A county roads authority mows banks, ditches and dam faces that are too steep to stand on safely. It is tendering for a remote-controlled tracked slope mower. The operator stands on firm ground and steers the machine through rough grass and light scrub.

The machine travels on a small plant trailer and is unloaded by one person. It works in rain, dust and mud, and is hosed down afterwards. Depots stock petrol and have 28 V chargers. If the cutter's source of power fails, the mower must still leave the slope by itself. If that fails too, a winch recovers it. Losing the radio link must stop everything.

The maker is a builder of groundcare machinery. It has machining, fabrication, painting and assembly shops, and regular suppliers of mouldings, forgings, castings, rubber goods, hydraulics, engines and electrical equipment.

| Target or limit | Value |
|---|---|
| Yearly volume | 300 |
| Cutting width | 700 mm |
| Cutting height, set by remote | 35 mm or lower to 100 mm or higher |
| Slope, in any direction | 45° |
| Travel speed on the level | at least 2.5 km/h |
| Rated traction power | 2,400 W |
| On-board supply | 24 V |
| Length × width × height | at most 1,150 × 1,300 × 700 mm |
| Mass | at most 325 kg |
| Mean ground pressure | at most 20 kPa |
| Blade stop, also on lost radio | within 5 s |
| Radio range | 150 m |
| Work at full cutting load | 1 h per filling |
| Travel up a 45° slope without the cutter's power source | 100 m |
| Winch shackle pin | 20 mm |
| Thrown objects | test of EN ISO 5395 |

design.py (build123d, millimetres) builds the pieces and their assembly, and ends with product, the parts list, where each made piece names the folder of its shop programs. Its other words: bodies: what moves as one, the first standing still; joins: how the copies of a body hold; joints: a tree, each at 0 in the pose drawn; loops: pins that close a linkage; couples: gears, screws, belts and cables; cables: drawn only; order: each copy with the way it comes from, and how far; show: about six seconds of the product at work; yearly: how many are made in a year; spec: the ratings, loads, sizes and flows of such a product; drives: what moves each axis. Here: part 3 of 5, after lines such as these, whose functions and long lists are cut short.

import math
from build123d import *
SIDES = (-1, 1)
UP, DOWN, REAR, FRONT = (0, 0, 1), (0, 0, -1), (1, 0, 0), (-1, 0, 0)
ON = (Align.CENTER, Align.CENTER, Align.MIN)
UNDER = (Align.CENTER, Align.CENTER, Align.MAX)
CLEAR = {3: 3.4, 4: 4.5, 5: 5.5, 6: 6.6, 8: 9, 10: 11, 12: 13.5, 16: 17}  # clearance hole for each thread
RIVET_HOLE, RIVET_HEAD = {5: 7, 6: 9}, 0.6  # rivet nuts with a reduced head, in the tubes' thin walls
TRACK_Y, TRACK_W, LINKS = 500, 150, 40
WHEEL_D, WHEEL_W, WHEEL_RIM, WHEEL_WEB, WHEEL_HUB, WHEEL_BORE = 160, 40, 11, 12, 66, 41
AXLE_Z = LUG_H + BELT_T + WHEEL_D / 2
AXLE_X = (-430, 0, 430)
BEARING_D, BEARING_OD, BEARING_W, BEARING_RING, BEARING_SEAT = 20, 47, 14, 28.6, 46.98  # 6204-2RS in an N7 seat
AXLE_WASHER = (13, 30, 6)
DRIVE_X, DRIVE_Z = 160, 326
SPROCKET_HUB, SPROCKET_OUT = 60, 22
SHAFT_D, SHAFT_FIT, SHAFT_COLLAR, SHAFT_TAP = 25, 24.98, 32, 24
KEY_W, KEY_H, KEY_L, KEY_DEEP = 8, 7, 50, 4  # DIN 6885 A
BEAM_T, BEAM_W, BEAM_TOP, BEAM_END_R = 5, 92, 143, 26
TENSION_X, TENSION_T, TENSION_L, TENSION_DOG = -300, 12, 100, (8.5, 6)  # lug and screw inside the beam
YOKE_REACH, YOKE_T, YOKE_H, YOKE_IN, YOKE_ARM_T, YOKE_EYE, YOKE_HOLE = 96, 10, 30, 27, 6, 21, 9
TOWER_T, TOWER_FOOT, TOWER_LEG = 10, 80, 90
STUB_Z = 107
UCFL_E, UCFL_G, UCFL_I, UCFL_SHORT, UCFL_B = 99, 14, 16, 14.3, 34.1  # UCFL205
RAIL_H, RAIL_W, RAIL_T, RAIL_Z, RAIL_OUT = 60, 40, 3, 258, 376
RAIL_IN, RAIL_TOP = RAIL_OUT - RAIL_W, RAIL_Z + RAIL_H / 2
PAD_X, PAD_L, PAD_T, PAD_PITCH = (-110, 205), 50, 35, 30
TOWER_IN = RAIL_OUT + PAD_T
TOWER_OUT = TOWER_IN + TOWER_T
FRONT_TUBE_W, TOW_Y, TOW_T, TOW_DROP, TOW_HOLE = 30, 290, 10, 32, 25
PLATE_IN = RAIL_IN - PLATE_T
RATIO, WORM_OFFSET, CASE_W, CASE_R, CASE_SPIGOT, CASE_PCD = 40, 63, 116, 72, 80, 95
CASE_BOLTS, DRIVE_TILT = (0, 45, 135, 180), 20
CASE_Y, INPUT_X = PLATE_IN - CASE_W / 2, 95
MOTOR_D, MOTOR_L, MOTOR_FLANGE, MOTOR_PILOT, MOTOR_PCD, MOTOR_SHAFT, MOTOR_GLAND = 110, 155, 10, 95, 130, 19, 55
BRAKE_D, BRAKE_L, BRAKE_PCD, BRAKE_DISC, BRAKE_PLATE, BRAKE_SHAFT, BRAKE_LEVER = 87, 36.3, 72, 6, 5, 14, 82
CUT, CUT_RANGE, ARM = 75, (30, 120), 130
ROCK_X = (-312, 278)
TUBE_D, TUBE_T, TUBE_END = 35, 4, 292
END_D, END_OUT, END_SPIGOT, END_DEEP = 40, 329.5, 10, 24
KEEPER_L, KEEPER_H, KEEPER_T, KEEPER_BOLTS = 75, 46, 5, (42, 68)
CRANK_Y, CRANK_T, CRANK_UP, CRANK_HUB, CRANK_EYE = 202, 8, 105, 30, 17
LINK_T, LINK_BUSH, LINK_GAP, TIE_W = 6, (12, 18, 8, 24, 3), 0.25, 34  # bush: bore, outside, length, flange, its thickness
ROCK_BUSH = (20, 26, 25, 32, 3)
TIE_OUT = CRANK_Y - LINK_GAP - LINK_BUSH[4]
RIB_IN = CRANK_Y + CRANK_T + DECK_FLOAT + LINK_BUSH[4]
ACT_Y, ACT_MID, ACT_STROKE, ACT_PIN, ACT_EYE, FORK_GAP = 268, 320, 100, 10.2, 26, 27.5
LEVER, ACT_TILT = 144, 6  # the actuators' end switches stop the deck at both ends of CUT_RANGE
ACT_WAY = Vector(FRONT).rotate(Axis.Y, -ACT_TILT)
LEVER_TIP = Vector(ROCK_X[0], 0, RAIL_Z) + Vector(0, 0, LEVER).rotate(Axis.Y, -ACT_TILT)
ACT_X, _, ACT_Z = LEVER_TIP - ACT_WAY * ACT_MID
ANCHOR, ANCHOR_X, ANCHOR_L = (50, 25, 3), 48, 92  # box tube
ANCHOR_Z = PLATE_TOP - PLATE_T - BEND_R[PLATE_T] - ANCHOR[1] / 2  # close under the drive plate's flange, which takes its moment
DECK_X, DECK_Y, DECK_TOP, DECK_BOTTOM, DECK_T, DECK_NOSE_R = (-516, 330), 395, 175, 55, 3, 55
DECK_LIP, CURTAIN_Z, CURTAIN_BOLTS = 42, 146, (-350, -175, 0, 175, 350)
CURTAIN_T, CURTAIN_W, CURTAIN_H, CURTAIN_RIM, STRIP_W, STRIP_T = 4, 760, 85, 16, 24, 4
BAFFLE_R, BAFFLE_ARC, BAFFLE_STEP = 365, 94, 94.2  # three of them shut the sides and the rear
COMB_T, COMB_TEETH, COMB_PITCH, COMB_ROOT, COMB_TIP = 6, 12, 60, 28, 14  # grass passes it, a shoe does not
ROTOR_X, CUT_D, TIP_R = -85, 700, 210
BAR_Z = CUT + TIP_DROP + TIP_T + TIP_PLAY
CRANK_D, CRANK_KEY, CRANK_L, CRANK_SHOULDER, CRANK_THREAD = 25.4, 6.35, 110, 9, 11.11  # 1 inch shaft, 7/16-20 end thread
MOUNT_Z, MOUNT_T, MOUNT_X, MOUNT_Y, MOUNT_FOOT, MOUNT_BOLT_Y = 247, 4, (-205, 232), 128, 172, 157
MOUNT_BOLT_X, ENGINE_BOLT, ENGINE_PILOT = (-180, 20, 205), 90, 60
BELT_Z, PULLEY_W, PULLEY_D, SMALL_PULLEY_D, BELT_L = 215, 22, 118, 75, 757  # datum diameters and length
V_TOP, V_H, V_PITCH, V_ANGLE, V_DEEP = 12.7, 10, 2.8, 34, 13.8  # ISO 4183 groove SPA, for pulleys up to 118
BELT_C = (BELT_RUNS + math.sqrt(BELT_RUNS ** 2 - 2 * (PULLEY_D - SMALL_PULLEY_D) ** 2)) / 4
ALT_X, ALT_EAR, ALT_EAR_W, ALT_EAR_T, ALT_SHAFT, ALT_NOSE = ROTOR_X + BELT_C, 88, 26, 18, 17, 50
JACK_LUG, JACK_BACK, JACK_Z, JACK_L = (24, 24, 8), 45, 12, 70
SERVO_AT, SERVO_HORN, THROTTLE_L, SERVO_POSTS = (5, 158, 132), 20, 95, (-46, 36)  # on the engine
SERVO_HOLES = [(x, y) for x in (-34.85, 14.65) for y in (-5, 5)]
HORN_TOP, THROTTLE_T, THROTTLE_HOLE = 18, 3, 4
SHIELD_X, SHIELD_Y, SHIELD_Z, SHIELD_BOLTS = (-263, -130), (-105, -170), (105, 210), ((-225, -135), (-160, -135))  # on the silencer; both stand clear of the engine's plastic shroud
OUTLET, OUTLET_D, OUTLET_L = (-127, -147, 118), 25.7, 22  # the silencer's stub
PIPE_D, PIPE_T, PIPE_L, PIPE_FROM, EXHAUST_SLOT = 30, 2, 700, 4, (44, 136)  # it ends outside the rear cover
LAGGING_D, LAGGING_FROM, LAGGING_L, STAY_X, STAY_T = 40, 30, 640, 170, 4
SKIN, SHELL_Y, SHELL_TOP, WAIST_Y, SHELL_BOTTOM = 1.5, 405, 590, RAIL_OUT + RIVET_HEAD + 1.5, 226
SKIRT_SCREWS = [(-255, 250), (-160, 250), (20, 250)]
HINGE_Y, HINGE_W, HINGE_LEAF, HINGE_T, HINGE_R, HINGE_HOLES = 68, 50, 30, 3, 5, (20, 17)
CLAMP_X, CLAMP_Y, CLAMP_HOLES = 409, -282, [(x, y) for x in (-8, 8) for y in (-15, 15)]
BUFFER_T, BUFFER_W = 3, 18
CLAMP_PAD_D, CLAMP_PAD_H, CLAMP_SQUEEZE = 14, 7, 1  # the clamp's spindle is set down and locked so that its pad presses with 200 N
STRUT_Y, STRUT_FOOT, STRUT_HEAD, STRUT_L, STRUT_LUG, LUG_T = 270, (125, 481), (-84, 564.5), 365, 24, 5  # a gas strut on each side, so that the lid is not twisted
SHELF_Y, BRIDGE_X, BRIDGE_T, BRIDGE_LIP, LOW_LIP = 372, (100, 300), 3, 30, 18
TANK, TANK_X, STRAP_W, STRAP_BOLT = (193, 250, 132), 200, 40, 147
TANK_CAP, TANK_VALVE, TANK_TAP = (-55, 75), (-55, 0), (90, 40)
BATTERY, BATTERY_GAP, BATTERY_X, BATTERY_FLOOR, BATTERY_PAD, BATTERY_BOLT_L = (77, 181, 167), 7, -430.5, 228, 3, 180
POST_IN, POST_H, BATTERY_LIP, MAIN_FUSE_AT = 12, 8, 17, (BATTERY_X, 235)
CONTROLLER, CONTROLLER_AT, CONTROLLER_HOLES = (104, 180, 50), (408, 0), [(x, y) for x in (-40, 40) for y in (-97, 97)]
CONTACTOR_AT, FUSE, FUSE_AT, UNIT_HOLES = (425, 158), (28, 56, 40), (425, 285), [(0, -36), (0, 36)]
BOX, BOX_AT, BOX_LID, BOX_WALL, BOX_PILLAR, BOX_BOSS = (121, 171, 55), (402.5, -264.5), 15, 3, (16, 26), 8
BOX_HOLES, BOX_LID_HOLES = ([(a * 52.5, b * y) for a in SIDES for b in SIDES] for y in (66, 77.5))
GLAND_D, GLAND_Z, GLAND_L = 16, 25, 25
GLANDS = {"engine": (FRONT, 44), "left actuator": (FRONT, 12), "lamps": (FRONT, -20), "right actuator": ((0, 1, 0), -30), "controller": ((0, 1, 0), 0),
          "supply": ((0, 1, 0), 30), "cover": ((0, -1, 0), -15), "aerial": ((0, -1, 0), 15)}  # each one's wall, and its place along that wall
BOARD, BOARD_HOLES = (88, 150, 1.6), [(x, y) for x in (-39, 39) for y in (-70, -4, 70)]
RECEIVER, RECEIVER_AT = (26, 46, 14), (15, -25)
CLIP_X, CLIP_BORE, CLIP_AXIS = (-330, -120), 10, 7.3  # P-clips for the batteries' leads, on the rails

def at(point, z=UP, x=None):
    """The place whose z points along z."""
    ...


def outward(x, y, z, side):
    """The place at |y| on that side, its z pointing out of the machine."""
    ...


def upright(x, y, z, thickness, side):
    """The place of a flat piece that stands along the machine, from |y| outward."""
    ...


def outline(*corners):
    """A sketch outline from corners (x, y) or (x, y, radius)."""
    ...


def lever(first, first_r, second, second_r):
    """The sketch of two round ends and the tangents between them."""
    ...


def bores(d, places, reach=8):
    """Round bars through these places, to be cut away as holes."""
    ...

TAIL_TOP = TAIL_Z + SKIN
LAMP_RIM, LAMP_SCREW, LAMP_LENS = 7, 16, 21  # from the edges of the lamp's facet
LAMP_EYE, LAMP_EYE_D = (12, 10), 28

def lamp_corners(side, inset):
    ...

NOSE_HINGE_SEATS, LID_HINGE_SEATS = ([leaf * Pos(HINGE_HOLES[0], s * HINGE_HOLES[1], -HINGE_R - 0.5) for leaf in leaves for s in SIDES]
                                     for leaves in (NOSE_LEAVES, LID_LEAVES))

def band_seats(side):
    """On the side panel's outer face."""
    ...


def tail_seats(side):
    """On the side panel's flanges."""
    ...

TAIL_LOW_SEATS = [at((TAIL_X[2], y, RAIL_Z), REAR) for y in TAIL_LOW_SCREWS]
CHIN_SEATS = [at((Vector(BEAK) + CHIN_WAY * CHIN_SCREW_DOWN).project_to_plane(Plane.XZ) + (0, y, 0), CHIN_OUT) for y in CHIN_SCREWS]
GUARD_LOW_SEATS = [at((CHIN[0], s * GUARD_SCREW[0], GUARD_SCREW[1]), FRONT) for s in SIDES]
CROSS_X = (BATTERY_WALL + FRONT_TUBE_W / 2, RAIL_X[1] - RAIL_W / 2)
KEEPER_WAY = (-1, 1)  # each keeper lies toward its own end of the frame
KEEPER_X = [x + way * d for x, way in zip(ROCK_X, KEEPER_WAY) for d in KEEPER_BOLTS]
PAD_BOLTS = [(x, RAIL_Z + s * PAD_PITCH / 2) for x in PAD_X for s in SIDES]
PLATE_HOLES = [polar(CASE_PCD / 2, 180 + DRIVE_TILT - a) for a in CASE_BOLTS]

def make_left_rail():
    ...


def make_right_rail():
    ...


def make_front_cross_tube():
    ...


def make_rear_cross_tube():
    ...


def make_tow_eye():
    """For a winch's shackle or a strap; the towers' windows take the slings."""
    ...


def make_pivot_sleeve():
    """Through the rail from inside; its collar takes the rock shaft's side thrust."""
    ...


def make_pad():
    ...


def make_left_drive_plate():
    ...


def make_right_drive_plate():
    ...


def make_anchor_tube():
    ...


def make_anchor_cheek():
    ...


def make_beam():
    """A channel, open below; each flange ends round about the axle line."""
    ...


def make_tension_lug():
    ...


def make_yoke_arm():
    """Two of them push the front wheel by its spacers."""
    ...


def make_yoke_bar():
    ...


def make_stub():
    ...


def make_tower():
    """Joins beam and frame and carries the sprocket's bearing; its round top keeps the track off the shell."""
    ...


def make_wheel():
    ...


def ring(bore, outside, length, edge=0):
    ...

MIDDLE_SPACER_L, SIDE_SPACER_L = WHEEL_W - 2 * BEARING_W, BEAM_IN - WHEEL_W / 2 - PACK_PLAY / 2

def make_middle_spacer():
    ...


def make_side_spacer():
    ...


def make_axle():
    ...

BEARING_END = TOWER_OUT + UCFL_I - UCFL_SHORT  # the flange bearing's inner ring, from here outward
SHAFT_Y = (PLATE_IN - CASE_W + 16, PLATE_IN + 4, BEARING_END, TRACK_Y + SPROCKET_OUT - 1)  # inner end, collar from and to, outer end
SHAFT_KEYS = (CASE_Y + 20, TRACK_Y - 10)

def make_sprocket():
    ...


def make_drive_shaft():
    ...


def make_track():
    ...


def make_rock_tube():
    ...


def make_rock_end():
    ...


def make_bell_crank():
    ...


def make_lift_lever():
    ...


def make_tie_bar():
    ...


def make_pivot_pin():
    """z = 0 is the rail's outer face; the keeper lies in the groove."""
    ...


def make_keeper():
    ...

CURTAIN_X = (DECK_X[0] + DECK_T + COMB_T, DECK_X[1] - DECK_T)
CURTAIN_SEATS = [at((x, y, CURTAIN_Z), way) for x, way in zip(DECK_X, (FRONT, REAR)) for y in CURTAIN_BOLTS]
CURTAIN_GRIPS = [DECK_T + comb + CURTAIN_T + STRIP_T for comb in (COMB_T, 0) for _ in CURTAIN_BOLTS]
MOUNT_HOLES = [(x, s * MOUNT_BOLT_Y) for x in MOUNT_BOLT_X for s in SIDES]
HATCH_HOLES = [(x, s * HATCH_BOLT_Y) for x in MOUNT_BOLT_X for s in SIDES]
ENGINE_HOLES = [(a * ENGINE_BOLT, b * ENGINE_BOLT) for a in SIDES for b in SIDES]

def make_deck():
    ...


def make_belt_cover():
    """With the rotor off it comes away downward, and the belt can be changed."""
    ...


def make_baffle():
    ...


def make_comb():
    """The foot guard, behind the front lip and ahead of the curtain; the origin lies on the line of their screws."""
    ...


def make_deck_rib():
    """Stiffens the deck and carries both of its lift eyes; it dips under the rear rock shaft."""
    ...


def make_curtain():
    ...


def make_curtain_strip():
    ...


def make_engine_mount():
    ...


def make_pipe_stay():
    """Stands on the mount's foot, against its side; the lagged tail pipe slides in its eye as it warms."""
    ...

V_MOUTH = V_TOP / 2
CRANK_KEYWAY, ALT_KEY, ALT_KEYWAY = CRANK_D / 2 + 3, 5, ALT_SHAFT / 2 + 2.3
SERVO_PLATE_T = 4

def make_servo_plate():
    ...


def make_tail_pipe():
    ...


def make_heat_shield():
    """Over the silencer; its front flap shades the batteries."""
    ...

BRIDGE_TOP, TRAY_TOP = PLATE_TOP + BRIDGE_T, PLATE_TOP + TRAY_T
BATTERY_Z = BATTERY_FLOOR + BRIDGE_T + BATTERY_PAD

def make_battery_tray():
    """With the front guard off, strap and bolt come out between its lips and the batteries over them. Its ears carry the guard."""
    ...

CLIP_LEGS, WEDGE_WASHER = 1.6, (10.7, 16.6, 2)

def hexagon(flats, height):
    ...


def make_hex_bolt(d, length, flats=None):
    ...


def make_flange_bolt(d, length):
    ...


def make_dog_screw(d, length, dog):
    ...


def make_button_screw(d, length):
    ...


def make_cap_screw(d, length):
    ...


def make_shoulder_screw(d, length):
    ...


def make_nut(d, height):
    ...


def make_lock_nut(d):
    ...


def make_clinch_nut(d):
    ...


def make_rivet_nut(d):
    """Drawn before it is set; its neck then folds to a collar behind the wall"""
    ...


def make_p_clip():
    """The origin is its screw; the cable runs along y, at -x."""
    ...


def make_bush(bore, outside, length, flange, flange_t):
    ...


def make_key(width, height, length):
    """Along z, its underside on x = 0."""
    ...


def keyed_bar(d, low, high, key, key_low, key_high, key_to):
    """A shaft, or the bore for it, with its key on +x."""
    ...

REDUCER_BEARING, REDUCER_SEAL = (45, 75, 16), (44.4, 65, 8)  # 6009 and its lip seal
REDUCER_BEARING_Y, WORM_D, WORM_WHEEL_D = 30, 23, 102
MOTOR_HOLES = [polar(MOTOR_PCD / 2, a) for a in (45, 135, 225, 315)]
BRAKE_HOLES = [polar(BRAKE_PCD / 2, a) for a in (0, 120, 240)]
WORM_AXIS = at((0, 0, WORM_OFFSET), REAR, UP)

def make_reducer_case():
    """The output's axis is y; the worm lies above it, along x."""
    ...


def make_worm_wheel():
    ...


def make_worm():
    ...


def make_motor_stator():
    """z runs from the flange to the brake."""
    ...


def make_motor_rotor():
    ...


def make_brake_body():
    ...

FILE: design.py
def make_brake_disc():
    with BuildPart() as disc:
        with Locations((0, 0, 0.1)):
            Cylinder(BRAKE_PCD / 2 - 5, BRAKE_DISC, align=ON)
            Cylinder(12, 18, align=ON)
        add(keyed_bar(BRAKE_SHAFT + 0.02, 0, 20, 5, 0, 20, BRAKE_SHAFT / 2 + 2.3), mode=Mode.SUBTRACT)
    return disc.part


UCFL_RIM = 33.7


def make_flange_bearing():
    with BuildPart() as housing:
        with BuildSketch():
            for side in SIDES:
                add(lever((0, 0), 34, (side * UCFL_E / 2, 0), 15.5))
        extrude(amount=UCFL_G)
        with Locations((0, 0, UCFL_G)):
            Cone(32, 31, 13, align=ON)
        Hole(UCFL_RIM / 2 + 0.05, 30)
        Cylinder(29, 10, mode=Mode.SUBTRACT)
        with GridLocations(UCFL_E, 0, 2, 1):
            Hole(16 / 2, 30)
    return housing.part


ACT_GEAR, ACT_ROD, ACT_TUBE_END, ACT_MOTOR = (18, 63), 25, 246, 46


def make_actuator_body():
    """The rear pin is the origin, along y; the rod points to +z and the motor lies at +x."""
    with BuildPart() as body:
        with BuildSketch(Plane.XY.offset(ACT_GEAR[0])):
            with Locations((ACT_MOTOR / 2, 0)):
                SlotCenterToCenter(ACT_MOTOR, ACT_MOTOR + 6)
        extrude(amount=ACT_GEAR[1] - ACT_GEAR[0])
        fillet(body.edges().group_by(Axis.Z)[0] + body.edges().group_by(Axis.Z)[-1], 2.5)
        Box(ACT_EYE, ACT_EYE, ACT_GEAR[0], align=ON)
        with Locations((0, 0, ACT_GEAR[1])):
            Cylinder(19, ACT_TUBE_END - ACT_GEAR[1], align=ON)
            with Locations((ACT_MOTOR, 0)):
                Cylinder(ACT_MOTOR / 2 - 2, 92, align=ON)
            Cylinder(15.1, ACT_STROKE + 10, align=ON, mode=Mode.SUBTRACT)  # the nut runs between the end switches
            Cylinder(ACT_ROD / 2 + 0.1, ACT_TUBE_END, align=ON, mode=Mode.SUBTRACT)
        with Locations(at((0, 0, 0), (0, 1, 0))):
            Cylinder(ACT_EYE / 2, ACT_EYE)
            Hole(ACT_PIN / 2, ACT_EYE)
    return body.part


def make_actuator_rod():
    with BuildPart() as rod:
        with Locations((0, 0, ACT_GEAR[1] + ACT_STROKE / 2)):
            Cylinder(15, 10, align=ON)
            Cylinder(ACT_ROD / 2, ACT_MID + ACT_ROD / 2 - ACT_GEAR[1] - ACT_STROKE / 2, align=ON)
        chamfer(rod.edges().group_by(Axis.Z)[-1], 2)
        add(bores(ACT_PIN, [at((0, 0, ACT_MID), (0, 1, 0))], ACT_ROD), mode=Mode.SUBTRACT)
    return rod.part


GOVERNOR = (SERVO_AT[0] - THROTTLE_L, *SERVO_AT[1:])
SHROUD_Z, ENGINE_TOP, FLYWHEEL_R = 175, 292, 100
FLYWHEEL_BRAKE = (46, 50, 47)


def make_engine_block():
    """The origin is the crankshaft at the mounting face; the cylinder points forward."""
    with BuildPart() as engine:
        with BuildSketch():
            RectangleRounded(224, 224, 34)
        extrude(amount=40)
        Cylinder(ENGINE_PILOT / 2, MOUNT_T, align=UNDER)
        Cylinder(122, SHROUD_Z - 20, align=ON)
        with Locations((0, 0, SHROUD_Z - 20)):
            Cylinder(122, 20, align=ON)
        with Locations((-185, 0, 135)):
            Box(170, 100, 80)
            with GridLocations(13, 0, 9, 1):
                Box(4, 136, 80)  # cooling fins
        with BuildSketch(Plane.YZ.offset(-270)):
            with Locations((0, 138)):
                RectangleRounded(96, 74, 18)
        extrude(amount=-16)  # valve cover
        with Locations((-38, 136, 96)):
            Box(170, 72, 10)  # throttle shelf
        with Locations([(SERVO_AT[0] + x, SERVO_AT[1], 100) for x in SERVO_POSTS]):
            Cylinder(7, SERVO_AT[2] - SERVO_PLATE_T - 100, align=ON)
        with Locations((*GOVERNOR[:2], 100)):
            Cylinder(9, GOVERNOR[2] + HORN_TOP - 4.2 - 100, align=ON)
        with Locations((100, 98, 60)):
            Cylinder(34, SHROUD_Z - 60, align=ON)  # starter
        with Locations((102, -92, 40)):
            Cylinder(10, 190, align=ON)  # oil filler
        with Locations((0, 0, 16)):
            Cylinder(100, SHROUD_Z - 36, align=ON, mode=Mode.SUBTRACT)
        Hole(17.55, ENGINE_TOP)
        add(bores(8, [Pos(*p) for p in ENGINE_HOLES], 26) + bores(5, [Pos(SERVO_AT[0] + x, *SERVO_AT[1:]) for x in SERVO_POSTS], 19), mode=Mode.SUBTRACT)
        add(bores(6.1, [Pos(*GOVERNOR)], 22), mode=Mode.SUBTRACT)
    return engine.part


def make_engine_shroud():
    with BuildPart() as shroud:
        for z, r, nose in ((SHROUD_Z, 124, 70), (240, 124, 62), (ENGINE_TOP - 12, 100, 30)):
            with BuildSketch(Plane.XY.offset(z)):
                add(lever((0, 0), r, (-190 + (z - SHROUD_Z) * 0.5, 0), nose))
        loft(ruled=True)
        with Locations((0, 0, ENGINE_TOP)):
            Cylinder(88, 12, align=UNDER)
            with PolarLocations(56, 12):
                Box(44, 9, 80, mode=Mode.SUBTRACT)  # air intake
        with Locations((0, 0, SHROUD_Z)):
            Cylinder(108, 78, align=ON, mode=Mode.SUBTRACT)
        add(make_flywheel_brake(), mode=Mode.SUBTRACT)
    return shroud.part


def make_flywheel_brake():
    """A spring puts its shoe on the flywheel's rim unless the solenoid holds it off, as drawn. The engine's plug sits on it."""
    with BuildPart() as brake:
        with Locations((FLYWHEEL_R + 1, 0, SHROUD_Z)):
            Box(*FLYWHEEL_BRAKE, align=(Align.MIN, Align.CENTER, Align.MIN))
        fillet(brake.edges().filter_by(Axis.Z).group_by(Axis.X)[-1], 8)
    return brake.part


def make_silencer():
    with BuildPart() as silencer:
        with Locations((-192, -135, 150)):
            Box(130, 60, 100)
        fillet(silencer.edges().filter_by(Axis.X), 18)
        with Locations(at(OUTLET, REAR)):
            Cylinder(OUTLET_D / 2, OUTLET_L, align=ON)
            Cylinder(OUTLET_D / 2 - 2, OUTLET_L, align=ON, mode=Mode.SUBTRACT)
        with Locations(at((-192, -68, 135), (0, -1, 0))):
            Cylinder(16, 38, align=ON)  # exhaust port
        with Locations([(*p, 200) for p in SHIELD_BOLTS]):
            Cylinder(8, SHIELD_Z[1] - 200, align=ON)
        add(bores(6, [Pos(*p, SHIELD_Z[1]) for p in SHIELD_BOLTS], 14), mode=Mode.SUBTRACT)
    return silencer.part


def make_air_cleaner():
    with BuildPart() as cleaner:
        with Locations((-196, 142, 155)):
            Box(120, 62, 110)
        fillet(cleaner.edges(), 12)
        with Locations(at((-196, 68, 130), (0, 1, 0))):
            Cylinder(22, 46, align=ON)  # carburettor
    return cleaner.part


def make_crankshaft():
    with BuildPart() as crank:
        add(keyed_bar(CRANK_D, -CRANK_L, 0, CRANK_KEY, 4 - CRANK_L, -CRANK_SHOULDER - 3, CRANK_KEYWAY - 0.2))
        with Locations((0, 0, -CRANK_SHOULDER)):
            Cylinder(17.5, SHROUD_Z + 40, align=ON)
        with Locations((0, 0, 16.2), (0, 0, SHROUD_Z - 42.2)):
            Cylinder(62, 22, align=ON)  # webs
        with Locations((0, 0, SHROUD_Z + 8)):
            Cylinder(FLYWHEEL_R, 36, align=ON)  # flywheel and fan
        add(bores(CRANK_THREAD, [Pos(0, 0, -CRANK_L)], 32), mode=Mode.SUBTRACT)
    return crank.part


def throttle_arm(shaft_d, shaft_low):
    """The servo's horn, or the governor's speed lever, which only stretches the governor's spring: the flyweights work the throttle inside the engine."""
    with BuildPart() as arm:
        with BuildSketch(Plane.XY.offset(HORN_TOP)):
            add(lever((0, 0), 6, (0, SERVO_HORN), 4))
            with Locations((0, SERVO_HORN)):
                Circle(3 / 2, mode=Mode.SUBTRACT)
        extrude(amount=-4)
        with Locations((0, 0, shaft_low)):
            Cylinder(shaft_d / 2, HORN_TOP - shaft_low, align=ON)
    return arm.part


def make_servo():
    with BuildPart() as case:
        with Locations((-10.1, 0, -26.7)):
            Box(40.4, 20, 36.7, align=ON)
        fillet(case.edges().filter_by(Axis.Z), 1)
        with BuildSketch():
            with Locations((-10.1, 0)):
                RectangleRounded(54.5, 20, 1.6)
            with Locations(SERVO_HOLES):
                Circle(4.4 / 2, mode=Mode.SUBTRACT)
        extrude(amount=2.5)
        Cylinder(6.5, 11.6, align=ON)
        add(bores(6, [Pos(0, 0, 11.6)], 8), mode=Mode.SUBTRACT)
    return case.part


ALT_D, ALT_H, ALT_END = 140, 122, MOUNT_Z - BELT_Z + PULLEY_W / 2 - 1


def make_alternator():
    with BuildPart() as case:
        Cylinder(ALT_D / 2, ALT_H, align=ON)
        fillet(case.edges().group_by(Axis.Z)[-1], 12)
        Cylinder(ALT_NOSE / 2, MOUNT_T, align=UNDER)
        with BuildSketch():
            RectangleRounded(ALT_EAR_W, 2 * ALT_EAR + ALT_EAR_W, 6)
            with GridLocations(0, 2 * ALT_EAR, 1, 2):
                Circle(8.4 / 2, mode=Mode.SUBTRACT)
        extrude(amount=ALT_EAR_T)
        with Locations((0, 0, 22), (0, 0, 92)):
            with PolarLocations(ALT_D / 2, 14, 360 / 56):
                Box(16, 9, 22, align=(Align.CENTER, Align.CENTER, Align.MIN), mode=Mode.SUBTRACT)  # cooling slots
        with Locations((0, 0, 22)):
            Cylinder(44.5, 70, align=ON, mode=Mode.SUBTRACT)
        with Locations((0, 0, -MOUNT_T)):
            Cylinder(12.55, 110, align=ON, mode=Mode.SUBTRACT)
    return case.part


def make_alternator_rotor():
    with BuildPart() as rotor:
        add(keyed_bar(ALT_SHAFT, -ALT_END, 0, ALT_KEY, 4 - ALT_END, -CRANK_SHOULDER - 3, ALT_KEYWAY - 0.2))
        with Locations((0, 0, -CRANK_SHOULDER)):
            Cylinder(12.5, 112, align=ON)
        with Locations((0, 0, 22.2)):
            Cylinder(44, 69.6, align=ON)
        add(bores(8, [Pos(0, 0, -ALT_END)], 22), mode=Mode.SUBTRACT)
    return rotor.part


def make_v_belt():
    low = V_MOUTH - V_H * math.tan(math.radians(V_ANGLE / 2))
    pitch_line = lever((0, 0), PULLEY_D / 2, (BELT_C, 0), SMALL_PULLEY_D / 2).outer_wire()
    with BuildPart() as belt:
        with BuildSketch(Plane(origin=(-PULLEY_D / 2, 0, 0), x_dir=FRONT, z_dir=(0, 1, 0))):
            add(outline((V_PITCH, -V_MOUTH), (V_PITCH, V_MOUTH), (V_PITCH - V_H, low), (V_PITCH - V_H, -low)))
        sweep(path=pitch_line)
    return belt.part


def make_tank():
    with BuildPart() as tank:
        Box(*TANK, align=ON)
        fillet(tank.edges(), 16)
        with Locations((0, 0, 3)):
            inside = Box(TANK[0] - 6, TANK[1] - 6, TANK[2] - 6, align=ON, mode=Mode.PRIVATE)
        add(inside.fillet(13, inside.edges()), mode=Mode.SUBTRACT)
        with Locations((*TANK_CAP, TANK[2])):
            Cylinder(27, 26, align=ON)  # sealed cap
        with Locations((*TANK_VALVE, TANK[2])):
            Cylinder(12, 18, align=ON)  # roll-over valve: the tank's only vent, shut by its float when fuel reaches it
        with Locations(at((*TANK_VALVE, TANK[2] + 12), FRONT)):
            Cylinder(2.5, 26, align=ON)
        with Locations(at((-TANK[0] / 2, *TANK_TAP), FRONT)):  # tap, on the pick-up tube
            Cylinder(8, 20, align=ON)
            Cylinder(4, 32, align=ON)
        with Locations((-TANK[0] / 2 - 11, *TANK_TAP)):
            Box(16, 4, 20, align=ON)
    return tank.part


def make_battery():
    with BuildPart() as battery:
        Box(*BATTERY, align=ON)
        fillet(battery.edges(), 4)
        with Locations([(POST_IN - BATTERY[0] / 2, s * (BATTERY[1] / 2 - POST_IN), BATTERY[2]) for s in SIDES]):
            Cylinder(7, POST_H, align=ON)  # M6 terminals
    return battery.part


FOOT_T = 3


def footed(size, holes):
    """A case on a foot plate with holes for M4."""
    with BuildPart() as case:
        Box(*size, align=ON)
        fillet(case.edges().filter_by(Axis.Z), 4)
        with BuildSketch():
            RectangleRounded(size[0], 2 * max(y for _, y in holes) + 12, 4)
            with Locations(holes):
                Circle(CLEAR[4] / 2, mode=Mode.SUBTRACT)
        extrude(amount=FOOT_T)
    return case.part


def make_controller():
    with BuildPart() as case:
        add(footed(CONTROLLER, CONTROLLER_HOLES))
        with Locations((-10, 0, CONTROLLER[2])):
            Box(60, 60, 8, align=ON)  # fan
            with PolarLocations(18, 8):
                Box(14, 7, 16, mode=Mode.SUBTRACT)
    return case.part


def make_contactor():
    with BuildPart() as case:
        add(footed((46, 56, 38), UNIT_HOLES))
        with Locations([(-8, s * 14, 38) for s in SIDES]):
            Cylinder(6, 8, align=ON)
    return case.part


def make_fuse_holder(size=FUSE):
    with BuildPart() as case:
        add(footed(size, UNIT_HOLES))
    return case.part


def make_receiver():
    with BuildPart() as case:
        Box(*RECEIVER, align=UNDER)
        fillet(case.edges().filter_by(Axis.Z), 2)
    return case.part


BOX_RIM = BOX[2] - BOX_LID
GLAND_SEATS = {name: at((way[0] * BOX[0] / 2 or along, way[1] * BOX[1] / 2 or along, GLAND_Z), way) for name, (way, along) in GLANDS.items()}


def box_half(height):
    """Open above; a pillar in each corner keeps the screws outside the seal."""
    with BuildPart() as half:
        with BuildSketch():
            RectangleRounded(*BOX[:2], 6)
        extrude(amount=height)
        with BuildSketch(Plane.XY.offset(BOX_WALL)) as room:
            Rectangle(BOX[0] - 2 * BOX_WALL, BOX[1] - 2 * BOX_PILLAR[1])
            Rectangle(BOX[0] - 2 * BOX_PILLAR[0], BOX[1] - 2 * BOX_WALL)
            fillet(room.vertices(), 2)
        extrude(amount=height, mode=Mode.SUBTRACT)
    return half.part


def make_control_box():
    with BuildPart() as box:
        add(box_half(BOX_RIM))
        with Locations(BOARD_HOLES):
            Cylinder(3.5, BOX_BOSS, align=ON)
        with Locations([(*p, BOX_RIM) for p in BOX_HOLES]):
            CounterBoreHole(CLEAR[4] / 2, 4.5, BOX_RIM - FOOT_T)
        add(bores(3, [Pos(*p, BOX_BOSS) for p in BOARD_HOLES], 6) + bores(4, [Pos(*p, BOX_RIM) for p in BOX_LID_HOLES], 13), mode=Mode.SUBTRACT)
        add(bores(GLAND_D + 0.2, GLAND_SEATS.values(), BOX_WALL + 1), mode=Mode.SUBTRACT)
    return box.part


def make_box_lid():
    """Its cord gasket lies in the rim and is not drawn"""
    with BuildPart() as lid:
        add(box_half(BOX_LID))
        add(bores(CLEAR[4], [Pos(*p) for p in BOX_LID_HOLES], BOX_LID), mode=Mode.SUBTRACT)
    return lid.part


def make_gland():
    with BuildPart() as gland:
        with BuildSketch(Plane.XZ):
            add(outline((0, -8), (GLAND_D / 2, -8), (GLAND_D / 2, 1), (7.6, 1), (7.6, 5.5), (10.6, 5.5), (10.6, 20), (7.6, GLAND_L), (0, GLAND_L)))
        revolve(axis=Axis.Z)
        add(hexagon(19, 3.5))
        Hole(5, GLAND_L)
    return gland.part


def panel_unit(collar, collar_h, behind, behind_d):
    """The body of a control for a 22 mm panel hole."""
    with BuildPart() as body:
        Cylinder(collar / 2, collar_h, align=ON)
        fillet(body.edges().group_by(Axis.Z)[-1], 1.2)
        Cylinder(22 / 2, 14, align=UNDER)
        Cylinder(behind_d / 2, behind, align=UNDER)
    return body.part


def make_stop_head():
    with BuildPart() as head:
        with BuildSketch(Plane.XZ):
            add(outline((0, 11), (9, 11), (9, 20), (20, 20, 1), (20, 34, 6), (0, 39)))
        revolve(axis=Axis.Z)
    return head.part


def make_isolator():
    with BuildPart() as switch:
        add(panel_unit(40, 8, 42, 21))
        with Locations((0, 0, 8)):
            Box(44, 10, 18, align=ON)
    return switch.part


def make_panel_nut(d, flats, height=6):
    with BuildPart() as nut:
        add(hexagon(flats, height))
        Hole(d / 2)
    return nut.part


def make_beacon():
    with BuildPart() as beacon:
        with BuildSketch(Plane.XZ):
            add(outline((0, -12), (6, -12), (6, 0), (18, 0), (18, 20), (20, 22), (18, 54, 10), (0, 54)))
        revolve(axis=Axis.Z)
    return beacon.part


def make_aerial():
    with BuildPart() as aerial:
        with BuildSketch(Plane.XZ):
            add(outline((0, -12), (6, -12), (6, 0), (18, 0), (16, 14, 4), (10, 16, 2), (9, 38, 5), (0, 38)))
        revolve(axis=Axis.Z)
    return aerial.part


def make_socket():
    with BuildPart() as socket:
        with BuildSketch():
            RectangleRounded(54, 46, 3)
            with GridLocations(42, 0, 2, 1):
                Circle(CLEAR[4] / 2, mode=Mode.SUBTRACT)
        extrude(amount=FOOT_T)
        Box(30, 36, 8, align=ON)  # sprung flap
        Cylinder(11.8, 20, align=UNDER)
    return socket.part


def make_lamp(side):
    with BuildPart() as lamp:
        with BuildSketch():
            add(outline(*[(*p, 6) for p in lamp_corners(side, LAMP_RIM)]))
            with Locations(lamp_corners(side, LAMP_SCREW)):
                Circle(CLEAR[4] / 2, mode=Mode.SUBTRACT)
        extrude(amount=FOOT_T)
        Cylinder(14.5, 16, align=UNDER)
    return lamp.part


def make_lamp_lens(side):
    with BuildPart() as lens:
        with BuildSketch(Plane.XY.offset(FOOT_T)):
            add(outline(*[(*p, 4) for p in lamp_corners(side, LAMP_LENS)]))
        extrude(amount=3)
        with Locations((-side * LAMP_EYE[0], LAMP_EYE[1], FOOT_T + 3)):  # the round projector
            Cylinder(LAMP_EYE_D / 2, 2, align=ON)
        fillet(lens.edges().group_by(Axis.Z)[-1], 1.8)
    return lens.part


def make_hinge_leaf(outer):
    """The pin's axis is y; the leaf lies along +x, under it."""
    low, third = -HINGE_R - 0.5, HINGE_W / 3
    with BuildPart() as leaf:
        with BuildSketch(Plane.XY.offset(low)):
            add(outline((HINGE_R + 1, -HINGE_W / 2), (HINGE_LEAF, -HINGE_W / 2, 5), (HINGE_LEAF, HINGE_W / 2, 5), (HINGE_R + 1, HINGE_W / 2)))
            with Locations([(HINGE_HOLES[0], s * HINGE_HOLES[1]) for s in SIDES]):
                Circle(CLEAR[5] / 2, mode=Mode.SUBTRACT)
        extrude(amount=HINGE_T)
        for y in (-third, third) if outer else (0,):
            with Locations(at((0, y, 0), (0, 1, 0))):
                Cylinder(HINGE_R, third - 0.2)
            with Locations((0, y, low + 1)):
                Box(HINGE_R + 3, third - 0.2, HINGE_T - 1, align=(Align.MIN, Align.CENTER, Align.MIN))
        with Locations(at((0, 0, 0), (0, 1, 0))):
            Cylinder(2.5 if outer else 2.55, HINGE_W - 1, mode=Mode.ADD if outer else Mode.SUBTRACT)
    return leaf.part


STRUT_SPAN = Vector(STRUT_HEAD) - Vector(STRUT_FOOT)


def strut_half(d, length):
    """An eye at the origin, its pin along y, and a round bar along z."""
    with BuildPart() as half:
        Box(9, 6, 16, align=ON)
        with Locations((0, 0, 16)):
            Cylinder(d / 2, length, align=ON)
        with Locations(at((0, 0, 0), (0, 1, 0))):
            Cylinder(6, 6)
            Hole(6.1 / 2, 6)
    return half.part


STRUT_BODY = 180


def make_strut_tube():
    with BuildPart() as tube:
        add(strut_half(15, STRUT_BODY))
        with Locations((0, 0, 20)):
            Cylinder(3.1, STRUT_BODY, align=ON, mode=Mode.SUBTRACT)
            Cylinder(6, STRUT_BODY - 14, align=ON, mode=Mode.SUBTRACT)
    return tube.part


def make_strut_rod():
    piston = STRUT_L - 20 - STRUT_BODY + 14
    with BuildPart() as rod:
        add(strut_half(6, piston - 16))
        with Locations((0, 0, piston)):
            Cylinder(5.9, 6, align=ON)
    return rod.part


# Toggle clamp, in its own x and z: arm pivot, handle pivot, link pivot, and the knee, which lies just past the line of the last two
CLAMP_ARM, CLAMP_HANDLE, CLAMP_LINK, CLAMP_KNEE = (-8, 10), (-1, 27), (29, 16), (19.5, 19)
CLAMP_SPINDLE, CLAMP_GRIP = -31, ((42, 36), (70, 46))
CLAMP_PAD_Z = BUFFER_T + SKIN - CLAMP_SQUEEZE


def clamp_pin(point, d, length):
    return at((point[0], 0, point[1]), (0, 1, 0)) * Solid.make_cylinder(d / 2, length, Plane.XY.offset(-length / 2))

def make_clamp_base():
    with BuildPart() as base:
        with BuildSketch():
            RectangleRounded(25, 40, 3)
            with Locations(CLAMP_HOLES):
                Circle(CLEAR[4] / 2, mode=Mode.SUBTRACT)
        extrude(amount=1.5)
        with BuildSketch(Plane.XZ):
            add(outline((-12.5, 0), (12.5, 0), (34, 13, 2), (32, 21, 3), (23, 18), (16, 3), (0, 3), (-4, 15, 3), (-12.5, 15, 3)))
        extrude(amount=5.2, both=True)
        with Locations((0, 0, 1.5)):
            Box(90, 6.4, 30, align=ON, mode=Mode.SUBTRACT)
        add([clamp_pin(p, 3, 10) for p in (CLAMP_ARM, CLAMP_LINK)])
    return base.part


def make_clamp_arm():
    with BuildPart() as arm:
        with BuildSketch(Plane.XZ):
            add(lever(CLAMP_ARM, 4.5, CLAMP_HANDLE, 4))
            add(lever(CLAMP_ARM, 4.5, (CLAMP_SPINDLE, 25), 4.4))
        extrude(amount=3, both=True)
        with Locations((CLAMP_SPINDLE, 0, CLAMP_PAD_Z + CLAMP_PAD_H)):
            Cylinder(2.5, 32, align=ON)
            Cylinder(CLAMP_PAD_D / 2 - 1, 1.5, align=ON)
        add([clamp_pin(p, 3.1, 10) for p in (CLAMP_ARM, CLAMP_HANDLE)], mode=Mode.SUBTRACT)
    return arm.part


def make_clamp_pad():
    with BuildPart() as pad:
        with Locations((CLAMP_SPINDLE, 0, CLAMP_PAD_Z)):
            Cylinder(CLAMP_PAD_D / 2, CLAMP_PAD_H, align=ON)
    return pad.part


def make_clamp_link():
    with BuildPart() as link:
        with BuildSketch(Plane.XZ):
            add(lever(CLAMP_LINK, 3.6, CLAMP_KNEE, 3.5))
        extrude(amount=3, both=True)
        add([clamp_pin(p, 3.1, 10) for p in (CLAMP_LINK, CLAMP_KNEE)], mode=Mode.SUBTRACT)
    return link.part


def make_clamp_handle():
    with BuildPart() as handle:
        with BuildSketch(Plane.XZ):
            add(lever(CLAMP_HANDLE, 3.6, CLAMP_KNEE, 3.5))
            add(lever(CLAMP_KNEE, 3.5, CLAMP_GRIP[0], 4))
        extrude(amount=7.2, both=True)
        Box(2 * CLAMP_GRIP[0][0] - 4, 10.8, 100, mode=Mode.SUBTRACT)
        add([clamp_pin(p, 3, 14) for p in (CLAMP_HANDLE, CLAMP_KNEE)])
    return handle.part


def make_clamp_grip():
    with BuildPart() as grip:
        with BuildSketch(Plane.XZ):
            add(lever(CLAMP_GRIP[0], 5.4, CLAMP_GRIP[1], 5.5))
        extrude(amount=8, both=True)
        fillet(grip.faces().filter_by(Axis.Y).edges(), 2)
        add(make_clamp_handle(), mode=Mode.SUBTRACT)
    return grip.part


# ---------------------------------------------------------------- where the copies stand

def behind(seat, sheet=SKIN):
    """On the sheet's other face, looking the other way."""
    return seat * Pos(0, 0, -sheet) * Rot(180, 0, 0)


def inward(x, y, z, side):
    return at((x, side * y, z), (0, -side, 0), REAR)


def along_y(x, y, z):
    return at((x, y, z), (0, 1, 0), REAR)


WHEEL_PLACES = [along_y(x, s * TRACK_Y, AXLE_Z) for s in SIDES for x in AXLE_X]
WHEEL_FACES = [place * turn for place in WHEEL_PLACES for turn in (Rot(180, 0, 0), Location())]
DRIVE_AXES = [at((DRIVE_X, 0, DRIVE_Z), (0, s, 0), UP) for s in SIDES]
MOTOR_WAY = Vector(FRONT).rotate(Axis.Y, -DRIVE_TILT)
CASE_PLACES = [at((DRIVE_X, s * CASE_Y, DRIVE_Z), Vector(UP).rotate(Axis.Y, -DRIVE_TILT), MOTOR_WAY) for s in SIDES]
CASE_FACES = [case * at((0, 0, 0), (0, s, 0), UP) for case in CASE_PLACES for s in SIDES]
MOTOR_PLACES = [case * WORM_AXIS * Pos(0, 0, INPUT_X) for case in CASE_PLACES]
STATOR_PLACES = [place * Rot(0, 0, turn) for place, turn in zip(MOTOR_PLACES, (0, -90))]
TENSION_PLACES = [at((TENSION_X, s * TRACK_Y, AXLE_Z), REAR, (0, 1, 0)) for s in SIDES]
YOKE_BACK = AXLE_X[0] + YOKE_REACH - TENSION_X
TENSION_HEAD = YOKE_BACK - TENSION_DOG[1] + TENSION_L
FORK_Y = (ACT_Y - FORK_GAP / 2 - LINK_T, ACT_Y + FORK_GAP / 2)
ACT_PLACES = [at((ACT_X, s * ACT_Y, ACT_Z), ACT_WAY, Vector(UP).rotate(Axis.Y, -ACT_TILT)) for s in SIDES]
ACT_EYES = [(LEVER_TIP.X, LEVER_TIP.Z), (ACT_X, ACT_Z)]
ACT_PIN_L, LINK_PIN_L, DECK_PIN_L, STRUT_PIN_L, THROTTLE_PIN_L = 40, 12, 16, 10, 4
WASHER_8, WASHER_12, WASHER_16 = (8.4, 16, 1.6), (13, 24, 2.5), (17, 45, 6)
TIE_PINS = [inward(x, CRANK_Y - LINK_PIN_L, RAIL_Z + CRANK_UP, s) for s in SIDES for x in ROCK_X]
DECK_PINS = [outward(x + ARM, CRANK_Y + CRANK_T + DECK_PIN_L, RAIL_Z, s) for s in SIDES for x in ROCK_X]
ENGINE, ALTERNATOR = Pos(ROTOR_X, 0, MOUNT_Z), Pos(ALT_X, 0, MOUNT_Z)
ALT_SEATS = [ALTERNATOR * Pos(0, s * ALT_EAR) for s in SIDES]
JACK_PLACES = [seat * at((-JACK_BACK, 0, JACK_Z), FRONT, (0, -1, 0)) for seat in ALT_SEATS]
EXHAUST = ENGINE * at(OUTLET, REAR)
SERVO = ENGINE * Pos(*SERVO_AT)
THROTTLE_PINS = [SERVO * Pos(x, SERVO_HORN, HORN_TOP) for x in (0, -THROTTLE_L)]
TIP_PLACES = [Pos(ROTOR_X, s * TIP_R, BAR_Z) * Rot(0, 0, s * 90) for s in SIDES]
CURTAIN_PLACES = [at((x, 0, CURTAIN_Z), (-s, 0, 0), (0, -s, 0)) for x, s in zip(CURTAIN_X, SIDES)]
BATTERY_PLACES = [Pos(BATTERY_X, s * (BATTERY[1] + BATTERY_GAP) / 2, BATTERY_Z) for s in SIDES]
BAND_SEATS, TAIL_SEATS = band_seats(-1) + band_seats(1), tail_seats(-1) + tail_seats(1)
HINGE_SEATS = NOSE_HINGE_SEATS + LID_HINGE_SEATS
GUARD_SEATS = CHIN_SEATS + GUARD_LOW_SEATS
GUARD_NUT_SEATS = [behind(seat, 2 * SKIN) for seat in CHIN_SEATS] + [behind(seat, SKIN + BRIDGE_T) for seat in GUARD_LOW_SEATS]
BOX_PLACE = Pos(*BOX_AT, TRAY_TOP)
GLAND_PLACES = {name: BOX_PLACE * seat for name, seat in GLAND_SEATS.items()}
KEEPER_SEATS, SKIRT_SEATS = ([outward(x, RAIL_OUT, z, s) for s in SIDES for x, z in spots] for spots in ([(x, RAIL_Z) for x in KEEPER_X], SKIRT_SCREWS))
RIVET_SEATS = KEEPER_SEATS + SKIRT_SEATS + [seat * Pos(0, 0, -RIVET_HEAD) for seat in TAIL_LOW_SEATS]
CLIP_SEATS = [at((x, s * (RAIL_IN + RAIL_W / 2), RAIL_TOP), UP, (0, s, 0)) for s in SIDES for x in CLIP_X]
HATCH_SEATS = [at((*p, DECK_TOP)) for p in HATCH_HOLES]
CLAMP = Pos(CLAMP_X, CLAMP_Y, TAIL_TOP)
STRUT_WAY = Vector(STRUT_SPAN.X, 0, STRUT_SPAN.Y).normalized()
STRUT_FEET, STRUT_HEADS = ([Vector(x, s * STRUT_Y, z) for s in SIDES] for x, z in (STRUT_FOOT, STRUT_HEAD))
LUG_Y = STRUT_Y + STRUT_PIN_L / 2

if __name__ == "__main__":
    track, wheel, sprocket, drive_shaft, beam, tower = make_track(), make_wheel(), make_sprocket(), make_drive_shaft(), make_beam(), make_tower()
    case, worm_wheel, worm, stator, rotor, brake = make_reducer_case(), make_worm_wheel(), make_worm(), make_motor_stator(), make_motor_rotor(), make_brake_body()
    m4_screw, m5_screw, m6_screw, m6_medium, m6_long = (make_button_screw(*size) for size in ((4, 8), (5, 8), (6, 10), (6, 16), (6, 20)))
    m6_bolt, m8_bolt, m12_bolt = make_flange_bolt(6, 10), make_flange_bolt(8, 20), make_flange_bolt(12, 35)
    m4_clinch, m5_clinch, m6_clinch = (make_clinch_nut(d) for d in (4, 5, 6))
    link_bush, link_pin = make_bush(*LINK_BUSH), make_shoulder_screw(12, LINK_PIN_L)
    assembly = Compound(children=[
        Location((0, -(RAIL_IN + RAIL_W / 2), RAIL_Z)) * make_left_rail(),  # Left rail-1
        Location((0, RAIL_IN + RAIL_W / 2, RAIL_Z)) * make_right_rail(),  # Right rail-1
        Location((CROSS_X[0], 0, RAIL_Z)) * make_front_cross_tube(),  # Front cross tube-1
        Location((CROSS_X[1], 0, RAIL_Z)) * make_rear_cross_tube(),  # Rear cross tube-1
        *[upright(CROSS_X[1], TOW_Y, RAIL_Z - RAIL_H / 2, TOW_T, s) * make_tow_eye() for s in SIDES],  # Tow eye
        *[outward(x, RAIL_IN, RAIL_Z, s) * make_pivot_sleeve() for s in SIDES for x in ROCK_X],  # Pivot sleeve
        *[outward(x, RAIL_OUT, RAIL_Z, s) * make_pad() for s in SIDES for x in PAD_X],  # Pad
        Location() * make_left_drive_plate(),  # Left drive plate-1
        Location() * make_right_drive_plate(),  # Right drive plate-1
        *[inward(ANCHOR_X, PLATE_IN, ANCHOR_Z, s) * make_anchor_tube() for s in SIDES],  # Anchor tube
        *[upright(ACT_X, y, ACT_Z, LINK_T, s) * make_anchor_cheek() for s in SIDES for y in FORK_Y],  # Anchor cheek
        Location() * make_battery_tray(),  # Battery tray-1
        at((BATTERY_X, 0, BATTERY_FLOOR), DOWN) * m6_clinch,  # Battery nut-1
        *[p * make_rivet_nut(6) for p in RIVET_SEATS],  # Rivet nut
        *[p * make_rivet_nut(5) for p in CLIP_SEATS],  # Clip nut
        *[p * Pos(0, 0, RIVET_HEAD) * make_p_clip() for p in CLIP_SEATS],  # Cable clip
        *[p * Pos(0, 0, RIVET_HEAD + CLIP_LEGS) * make_button_screw(5, 16) for p in CLIP_SEATS],  # Clip screw

        *[Location((0, s * TRACK_Y, 0)) * beam for s in SIDES],  # Beam
        *[p * make_tension_lug() for p in TENSION_PLACES],  # Tension lug
        *[p * Pos(0, 0, TENSION_HEAD) * make_dog_screw(12, TENSION_L, TENSION_DOG) for p in TENSION_PLACES],  # Tension screw
        *[p * Pos(0, 0, TENSION_T) * make_nut(12, 10.8) for p in TENSION_PLACES],  # Tension nut
        *[p * Pos(0, 0, YOKE_BACK - YOKE_T) * make_yoke_bar() for p in TENSION_PLACES],  # Yoke bar
        *[Pos(0, s * TRACK_Y) * upright(AXLE_X[0], YOKE_IN, AXLE_Z, YOKE_ARM_T, k) * make_yoke_arm() for s in SIDES for k in SIDES],  # Yoke arm
        *[outward(x, TOWER_OUT, STUB_Z, s) * make_stub() for s in SIDES for x in PAD_X],  # Stub
        *[upright(0, TOWER_IN, 0, TOWER_T, s) * tower for s in SIDES],  # Tower
        *[outward(x, TOWER_OUT, z, s) * m12_bolt for s in SIDES for x, z in PAD_BOLTS],  # Tower bolt
        *[inward(DRIVE_X + k * UCFL_E / 2, TOWER_IN, DRIVE_Z, s) * make_nut(12, 10.8) for s in SIDES for k in SIDES],  # Bearing nut
        *[p * wheel for p in WHEEL_PLACES],  # Wheel
        *[p * Pos(0, 0, MIDDLE_SPACER_L / 2) * ring(BEARING_RING + 0.4, BEARING_OD, BEARING_W) for p in WHEEL_FACES],  # Outer ring
        *[p * Pos(0, 0, MIDDLE_SPACER_L / 2) * ring(BEARING_D, BEARING_RING, BEARING_W) for p in WHEEL_FACES],  # Inner ring
        *[p * Pos(0, 0, -MIDDLE_SPACER_L / 2) * make_middle_spacer() for p in WHEEL_PLACES],  # Middle spacer
        *[p * Pos(0, 0, WHEEL_W / 2) * make_side_spacer() for p in WHEEL_FACES],  # Side spacer
        *[p * make_axle() for p in WHEEL_PLACES],  # Axle
        *[p * Pos(0, 0, BEAM_W / 2) * ring(*AXLE_WASHER) for p in WHEEL_FACES],  # Axle washer
        *[p * Pos(0, 0, BEAM_W / 2 + AXLE_WASHER[2]) * make_hex_bolt(12, 30) for p in WHEEL_FACES],  # Axle bolt
        *[Location((0, s * TRACK_Y, 0)) * track for s in SIDES],  # Track

        *[p * case for p in CASE_PLACES],  # Reducer case
        *[p * Pos(0, 0, CASE_Y) * worm_wheel for p in DRIVE_AXES],  # Worm wheel
        *[p * WORM_AXIS * worm for p in CASE_PLACES],  # Worm
        *[p * Pos(0, 0, REDUCER_BEARING_Y) * ring(*REDUCER_BEARING) for p in CASE_FACES],  # Reducer bearing
        *[p * Pos(0, 0, CASE_W / 2 - REDUCER_SEAL[2]) * ring(*REDUCER_SEAL) for p in CASE_FACES],  # Reducer seal
        *[outward(DRIVE_X + x, RAIL_IN, DRIVE_Z + z, s) * m8_bolt for s in SIDES for x, z in PLATE_HOLES],  # Reducer bolt
        *[p * stator for p in STATOR_PLACES],  # Motor stator
        *[p * rotor for p in MOTOR_PLACES],  # Motor rotor
        *[p * Pos(*hole, MOTOR_FLANGE) * make_cap_screw(8, 20) for p in MOTOR_PLACES for hole in MOTOR_HOLES],  # Motor screw
        *[p * Pos(0, 0, MOTOR_L) * brake for p in STATOR_PLACES],  # Brake body
        *[p * Pos(0, 0, MOTOR_L) * make_brake_disc() for p in MOTOR_PLACES],  # Brake disc
        *[p * Pos(*hole, MOTOR_L + BRAKE_L) * make_cap_screw(4, 45) for p in STATOR_PLACES for hole in BRAKE_HOLES],  # Brake screw
        *[p * Pos(0, 0, SHAFT_Y[0]) * drive_shaft for p in DRIVE_AXES],  # Drive shaft
        *[p * Pos(SHAFT_D / 2 - KEY_DEEP, 0, y) * make_key(KEY_W, KEY_H, KEY_L) for p in DRIVE_AXES for y in SHAFT_KEYS],  # Key
        *[outward(DRIVE_X, TOWER_OUT, DRIVE_Z, s) * make_flange_bearing() for s in SIDES],  # Flange bearing
        *[p * Pos(0, 0, BEARING_END) * ring(SHAFT_D, UCFL_RIM, UCFL_B, 0.8) for p in DRIVE_AXES],  # Flange bearing ring
        *[outward(DRIVE_X + k * UCFL_E / 2, TOWER_OUT + UCFL_G, DRIVE_Z, s) * m12_bolt for s in SIDES for k in SIDES],  # Bearing bolt
        *[p * Pos(0, 0, TRACK_Y) * sprocket for p in DRIVE_AXES],  # Sprocket
        *[p * Pos(0, 0, TRACK_Y + SPROCKET_OUT) * ring(10.5, 40, 4) for p in DRIVE_AXES],  # Sprocket washer
        *[p * Pos(0, 0, TRACK_Y + SPROCKET_OUT + 4) * ring(*WEDGE_WASHER) for p in DRIVE_AXES],  # Sprocket lock washer
        *[p * Pos(0, 0, TRACK_Y + SPROCKET_OUT + 4 + WEDGE_WASHER[2]) * make_hex_bolt(10, 25) for p in DRIVE_AXES],  # Sprocket bolt

        *[along_y(x, 0, RAIL_Z) * make_rock_tube() for x in ROCK_X],  # Rock tube
        *[outward(x, TUBE_END, RAIL_Z, s) * make_rock_end() for x in ROCK_X for s in SIDES],  # Rock end
        *[outward(x, END_OUT, RAIL_Z, s) * make_bush(*ROCK_BUSH) for x in ROCK_X for s in SIDES],  # Rock bush
        *[upright(x, CRANK_Y, RAIL_Z, CRANK_T, s) * make_bell_crank() for x in ROCK_X for s in SIDES],  # Bell crank
        *[upright(ROCK_X[0], y, RAIL_Z, LINK_T, s) * Rot(0, 0, ACT_TILT) * make_lift_lever() for s in SIDES for y in FORK_Y],  # Lift lever
        *[outward(x, RAIL_OUT, RAIL_Z, s) * make_pivot_pin() for s in SIDES for x in ROCK_X],  # Pivot pin
        *[at((x, s * (RAIL_OUT + RIVET_HEAD), RAIL_Z), (0, s, 0), (way, 0, 0)) * make_keeper() for s in SIDES for x, way in zip(ROCK_X, KEEPER_WAY)],  # Keeper
        *[p * Pos(0, 0, RIVET_HEAD + KEEPER_T) * m6_long for p in KEEPER_SEATS],  # Keeper screw
        *[upright(sum(ROCK_X) / 2, TIE_OUT - LINK_T, RAIL_Z + CRANK_UP, LINK_T, s) * make_tie_bar() for s in SIDES],  # Tie bar
        *[outward(x, TIE_OUT, RAIL_Z + CRANK_UP, s) * link_bush for s in SIDES for x in ROCK_X],  # Tie bush
        *[p * link_pin for p in TIE_PINS],  # Tie pin
        *[p * Pos(0, 0, -WASHER_12[2]) * ring(*WASHER_12) for p in TIE_PINS],  # Tie washer
        *[behind(p, LINK_PIN_L + CRANK_T) * make_nut(10, 5) for p in TIE_PINS],  # Tie nut
        *[p * make_actuator_body() for p in ACT_PLACES],  # Actuator body
        *[p * make_actuator_rod() for p in ACT_PLACES],  # Actuator rod
        *[outward(x, ACT_Y + ACT_PIN_L / 2, z, s) * make_shoulder_screw(10, ACT_PIN_L) for x, z in ACT_EYES for s in SIDES],  # Actuator pin
        *[inward(x, ACT_Y - ACT_PIN_L / 2, z, s) * make_lock_nut(8) for x, z in ACT_EYES for s in SIDES],  # Actuator nut

        Location() * make_deck(),  # Deck-1
        *[Location((ROTOR_X, 0, DECK_TOP - DECK_T), k * BAFFLE_STEP - BAFFLE_ARC / 2) * make_baffle() for k in (-1, 0, 1)],  # Baffle
        CURTAIN_PLACES[0] * Pos(0, 0, -COMB_T) * make_comb(),  # Comb-1
        *[upright(0, RIB_IN, 0, LINK_T, s) * make_deck_rib() for s in SIDES],  # Deck rib
        *[inward(x + ARM, RIB_IN, RAIL_Z, s) * link_bush for s in SIDES for x in ROCK_X],  # Deck bush
        *[p * make_shoulder_screw(12, DECK_PIN_L) for p in DECK_PINS],  # Deck pin
        *[p * Pos(0, 0, -WASHER_12[2]) * ring(*WASHER_12) for p in DECK_PINS],  # Deck washer
        *[behind(p, DECK_PIN_L + CRANK_T) * make_nut(10, 5) for p in DECK_PINS],  # Deck nut
        *[p * m6_clinch for p in HATCH_SEATS],  # Cover nut
        Location((0, 0, DECK_TOP - 2 * DECK_T)) * make_belt_cover(),  # Belt cover-1
        *[behind(p, 2 * DECK_T) * m6_bolt for p in HATCH_SEATS],  # Cover bolt
        *[p * make_curtain() for p in CURTAIN_PLACES],  # Curtain
        *[p * Pos(0, 0, CURTAIN_T) * make_curtain_strip() for p in CURTAIN_PLACES],  # Curtain strip
        *[p * make_button_screw(6, 25) for p in CURTAIN_SEATS],  # Curtain screw
        *[behind(p, grip) * make_lock_nut(6) for p, grip in zip(CURTAIN_SEATS, CURTAIN_GRIPS)],  # Curtain nut
        Location() * make_engine_mount(),  # Engine mount-1
        *[Location((*p, DECK_TOP + MOUNT_T)) * make_nut(8, 6.8) for p in MOUNT_HOLES],  # Weld nut
        *[at((*p, DECK_TOP - DECK_T), DOWN) * m8_bolt for p in MOUNT_HOLES],  # Mount bolt
        ENGINE * make_engine_block(),  # Engine block-1
        ENGINE * make_engine_shroud(),  # Engine shroud-1
        ENGINE * make_silencer(),  # Silencer-1
        ENGINE * make_flywheel_brake(),  # Flywheel brake-1
        EXHAUST * Pos(0, 0, PIPE_FROM) * make_tail_pipe(),  # Tail pipe-1
        EXHAUST * Pos(0, 0, LAGGING_FROM) * ring(PIPE_D, LAGGING_D, LAGGING_L),  # Pipe lagging-1
        at((STAY_X, 0, 0), REAR, (0, 1, 0)) * make_pipe_stay(),  # Pipe stay-1
        ENGINE * make_air_cleaner(),  # Air cleaner-1
        ENGINE * make_crankshaft(),  # Crankshaft-1
        ENGINE * Pos(*GOVERNOR) * throttle_arm(6, -20),  # Governor lever-1
        *[behind(ENGINE * Pos(*p), MOUNT_T) * m8_bolt for p in ENGINE_HOLES],  # Engine bolt
        ENGINE * make_heat_shield(),  # Heat shield-1
        *[ENGINE * Pos(*p, SHIELD_Z[1] + SKIN) * m6_bolt for p in SHIELD_BOLTS],  # Shield screw
        SERVO * make_servo_plate(),  # Servo plate-1
        *[SERVO * Pos(x, 0) * make_button_screw(5, 16) for x in SERVO_POSTS],  # Plate screw
        SERVO * make_servo(),  # Servo-1
        SERVO * throttle_arm(5.9, 4),  # Servo horn-1
        *[SERVO * Pos(*p, 2.5) * m4_screw for p in SERVO_HOLES],  # Servo screw
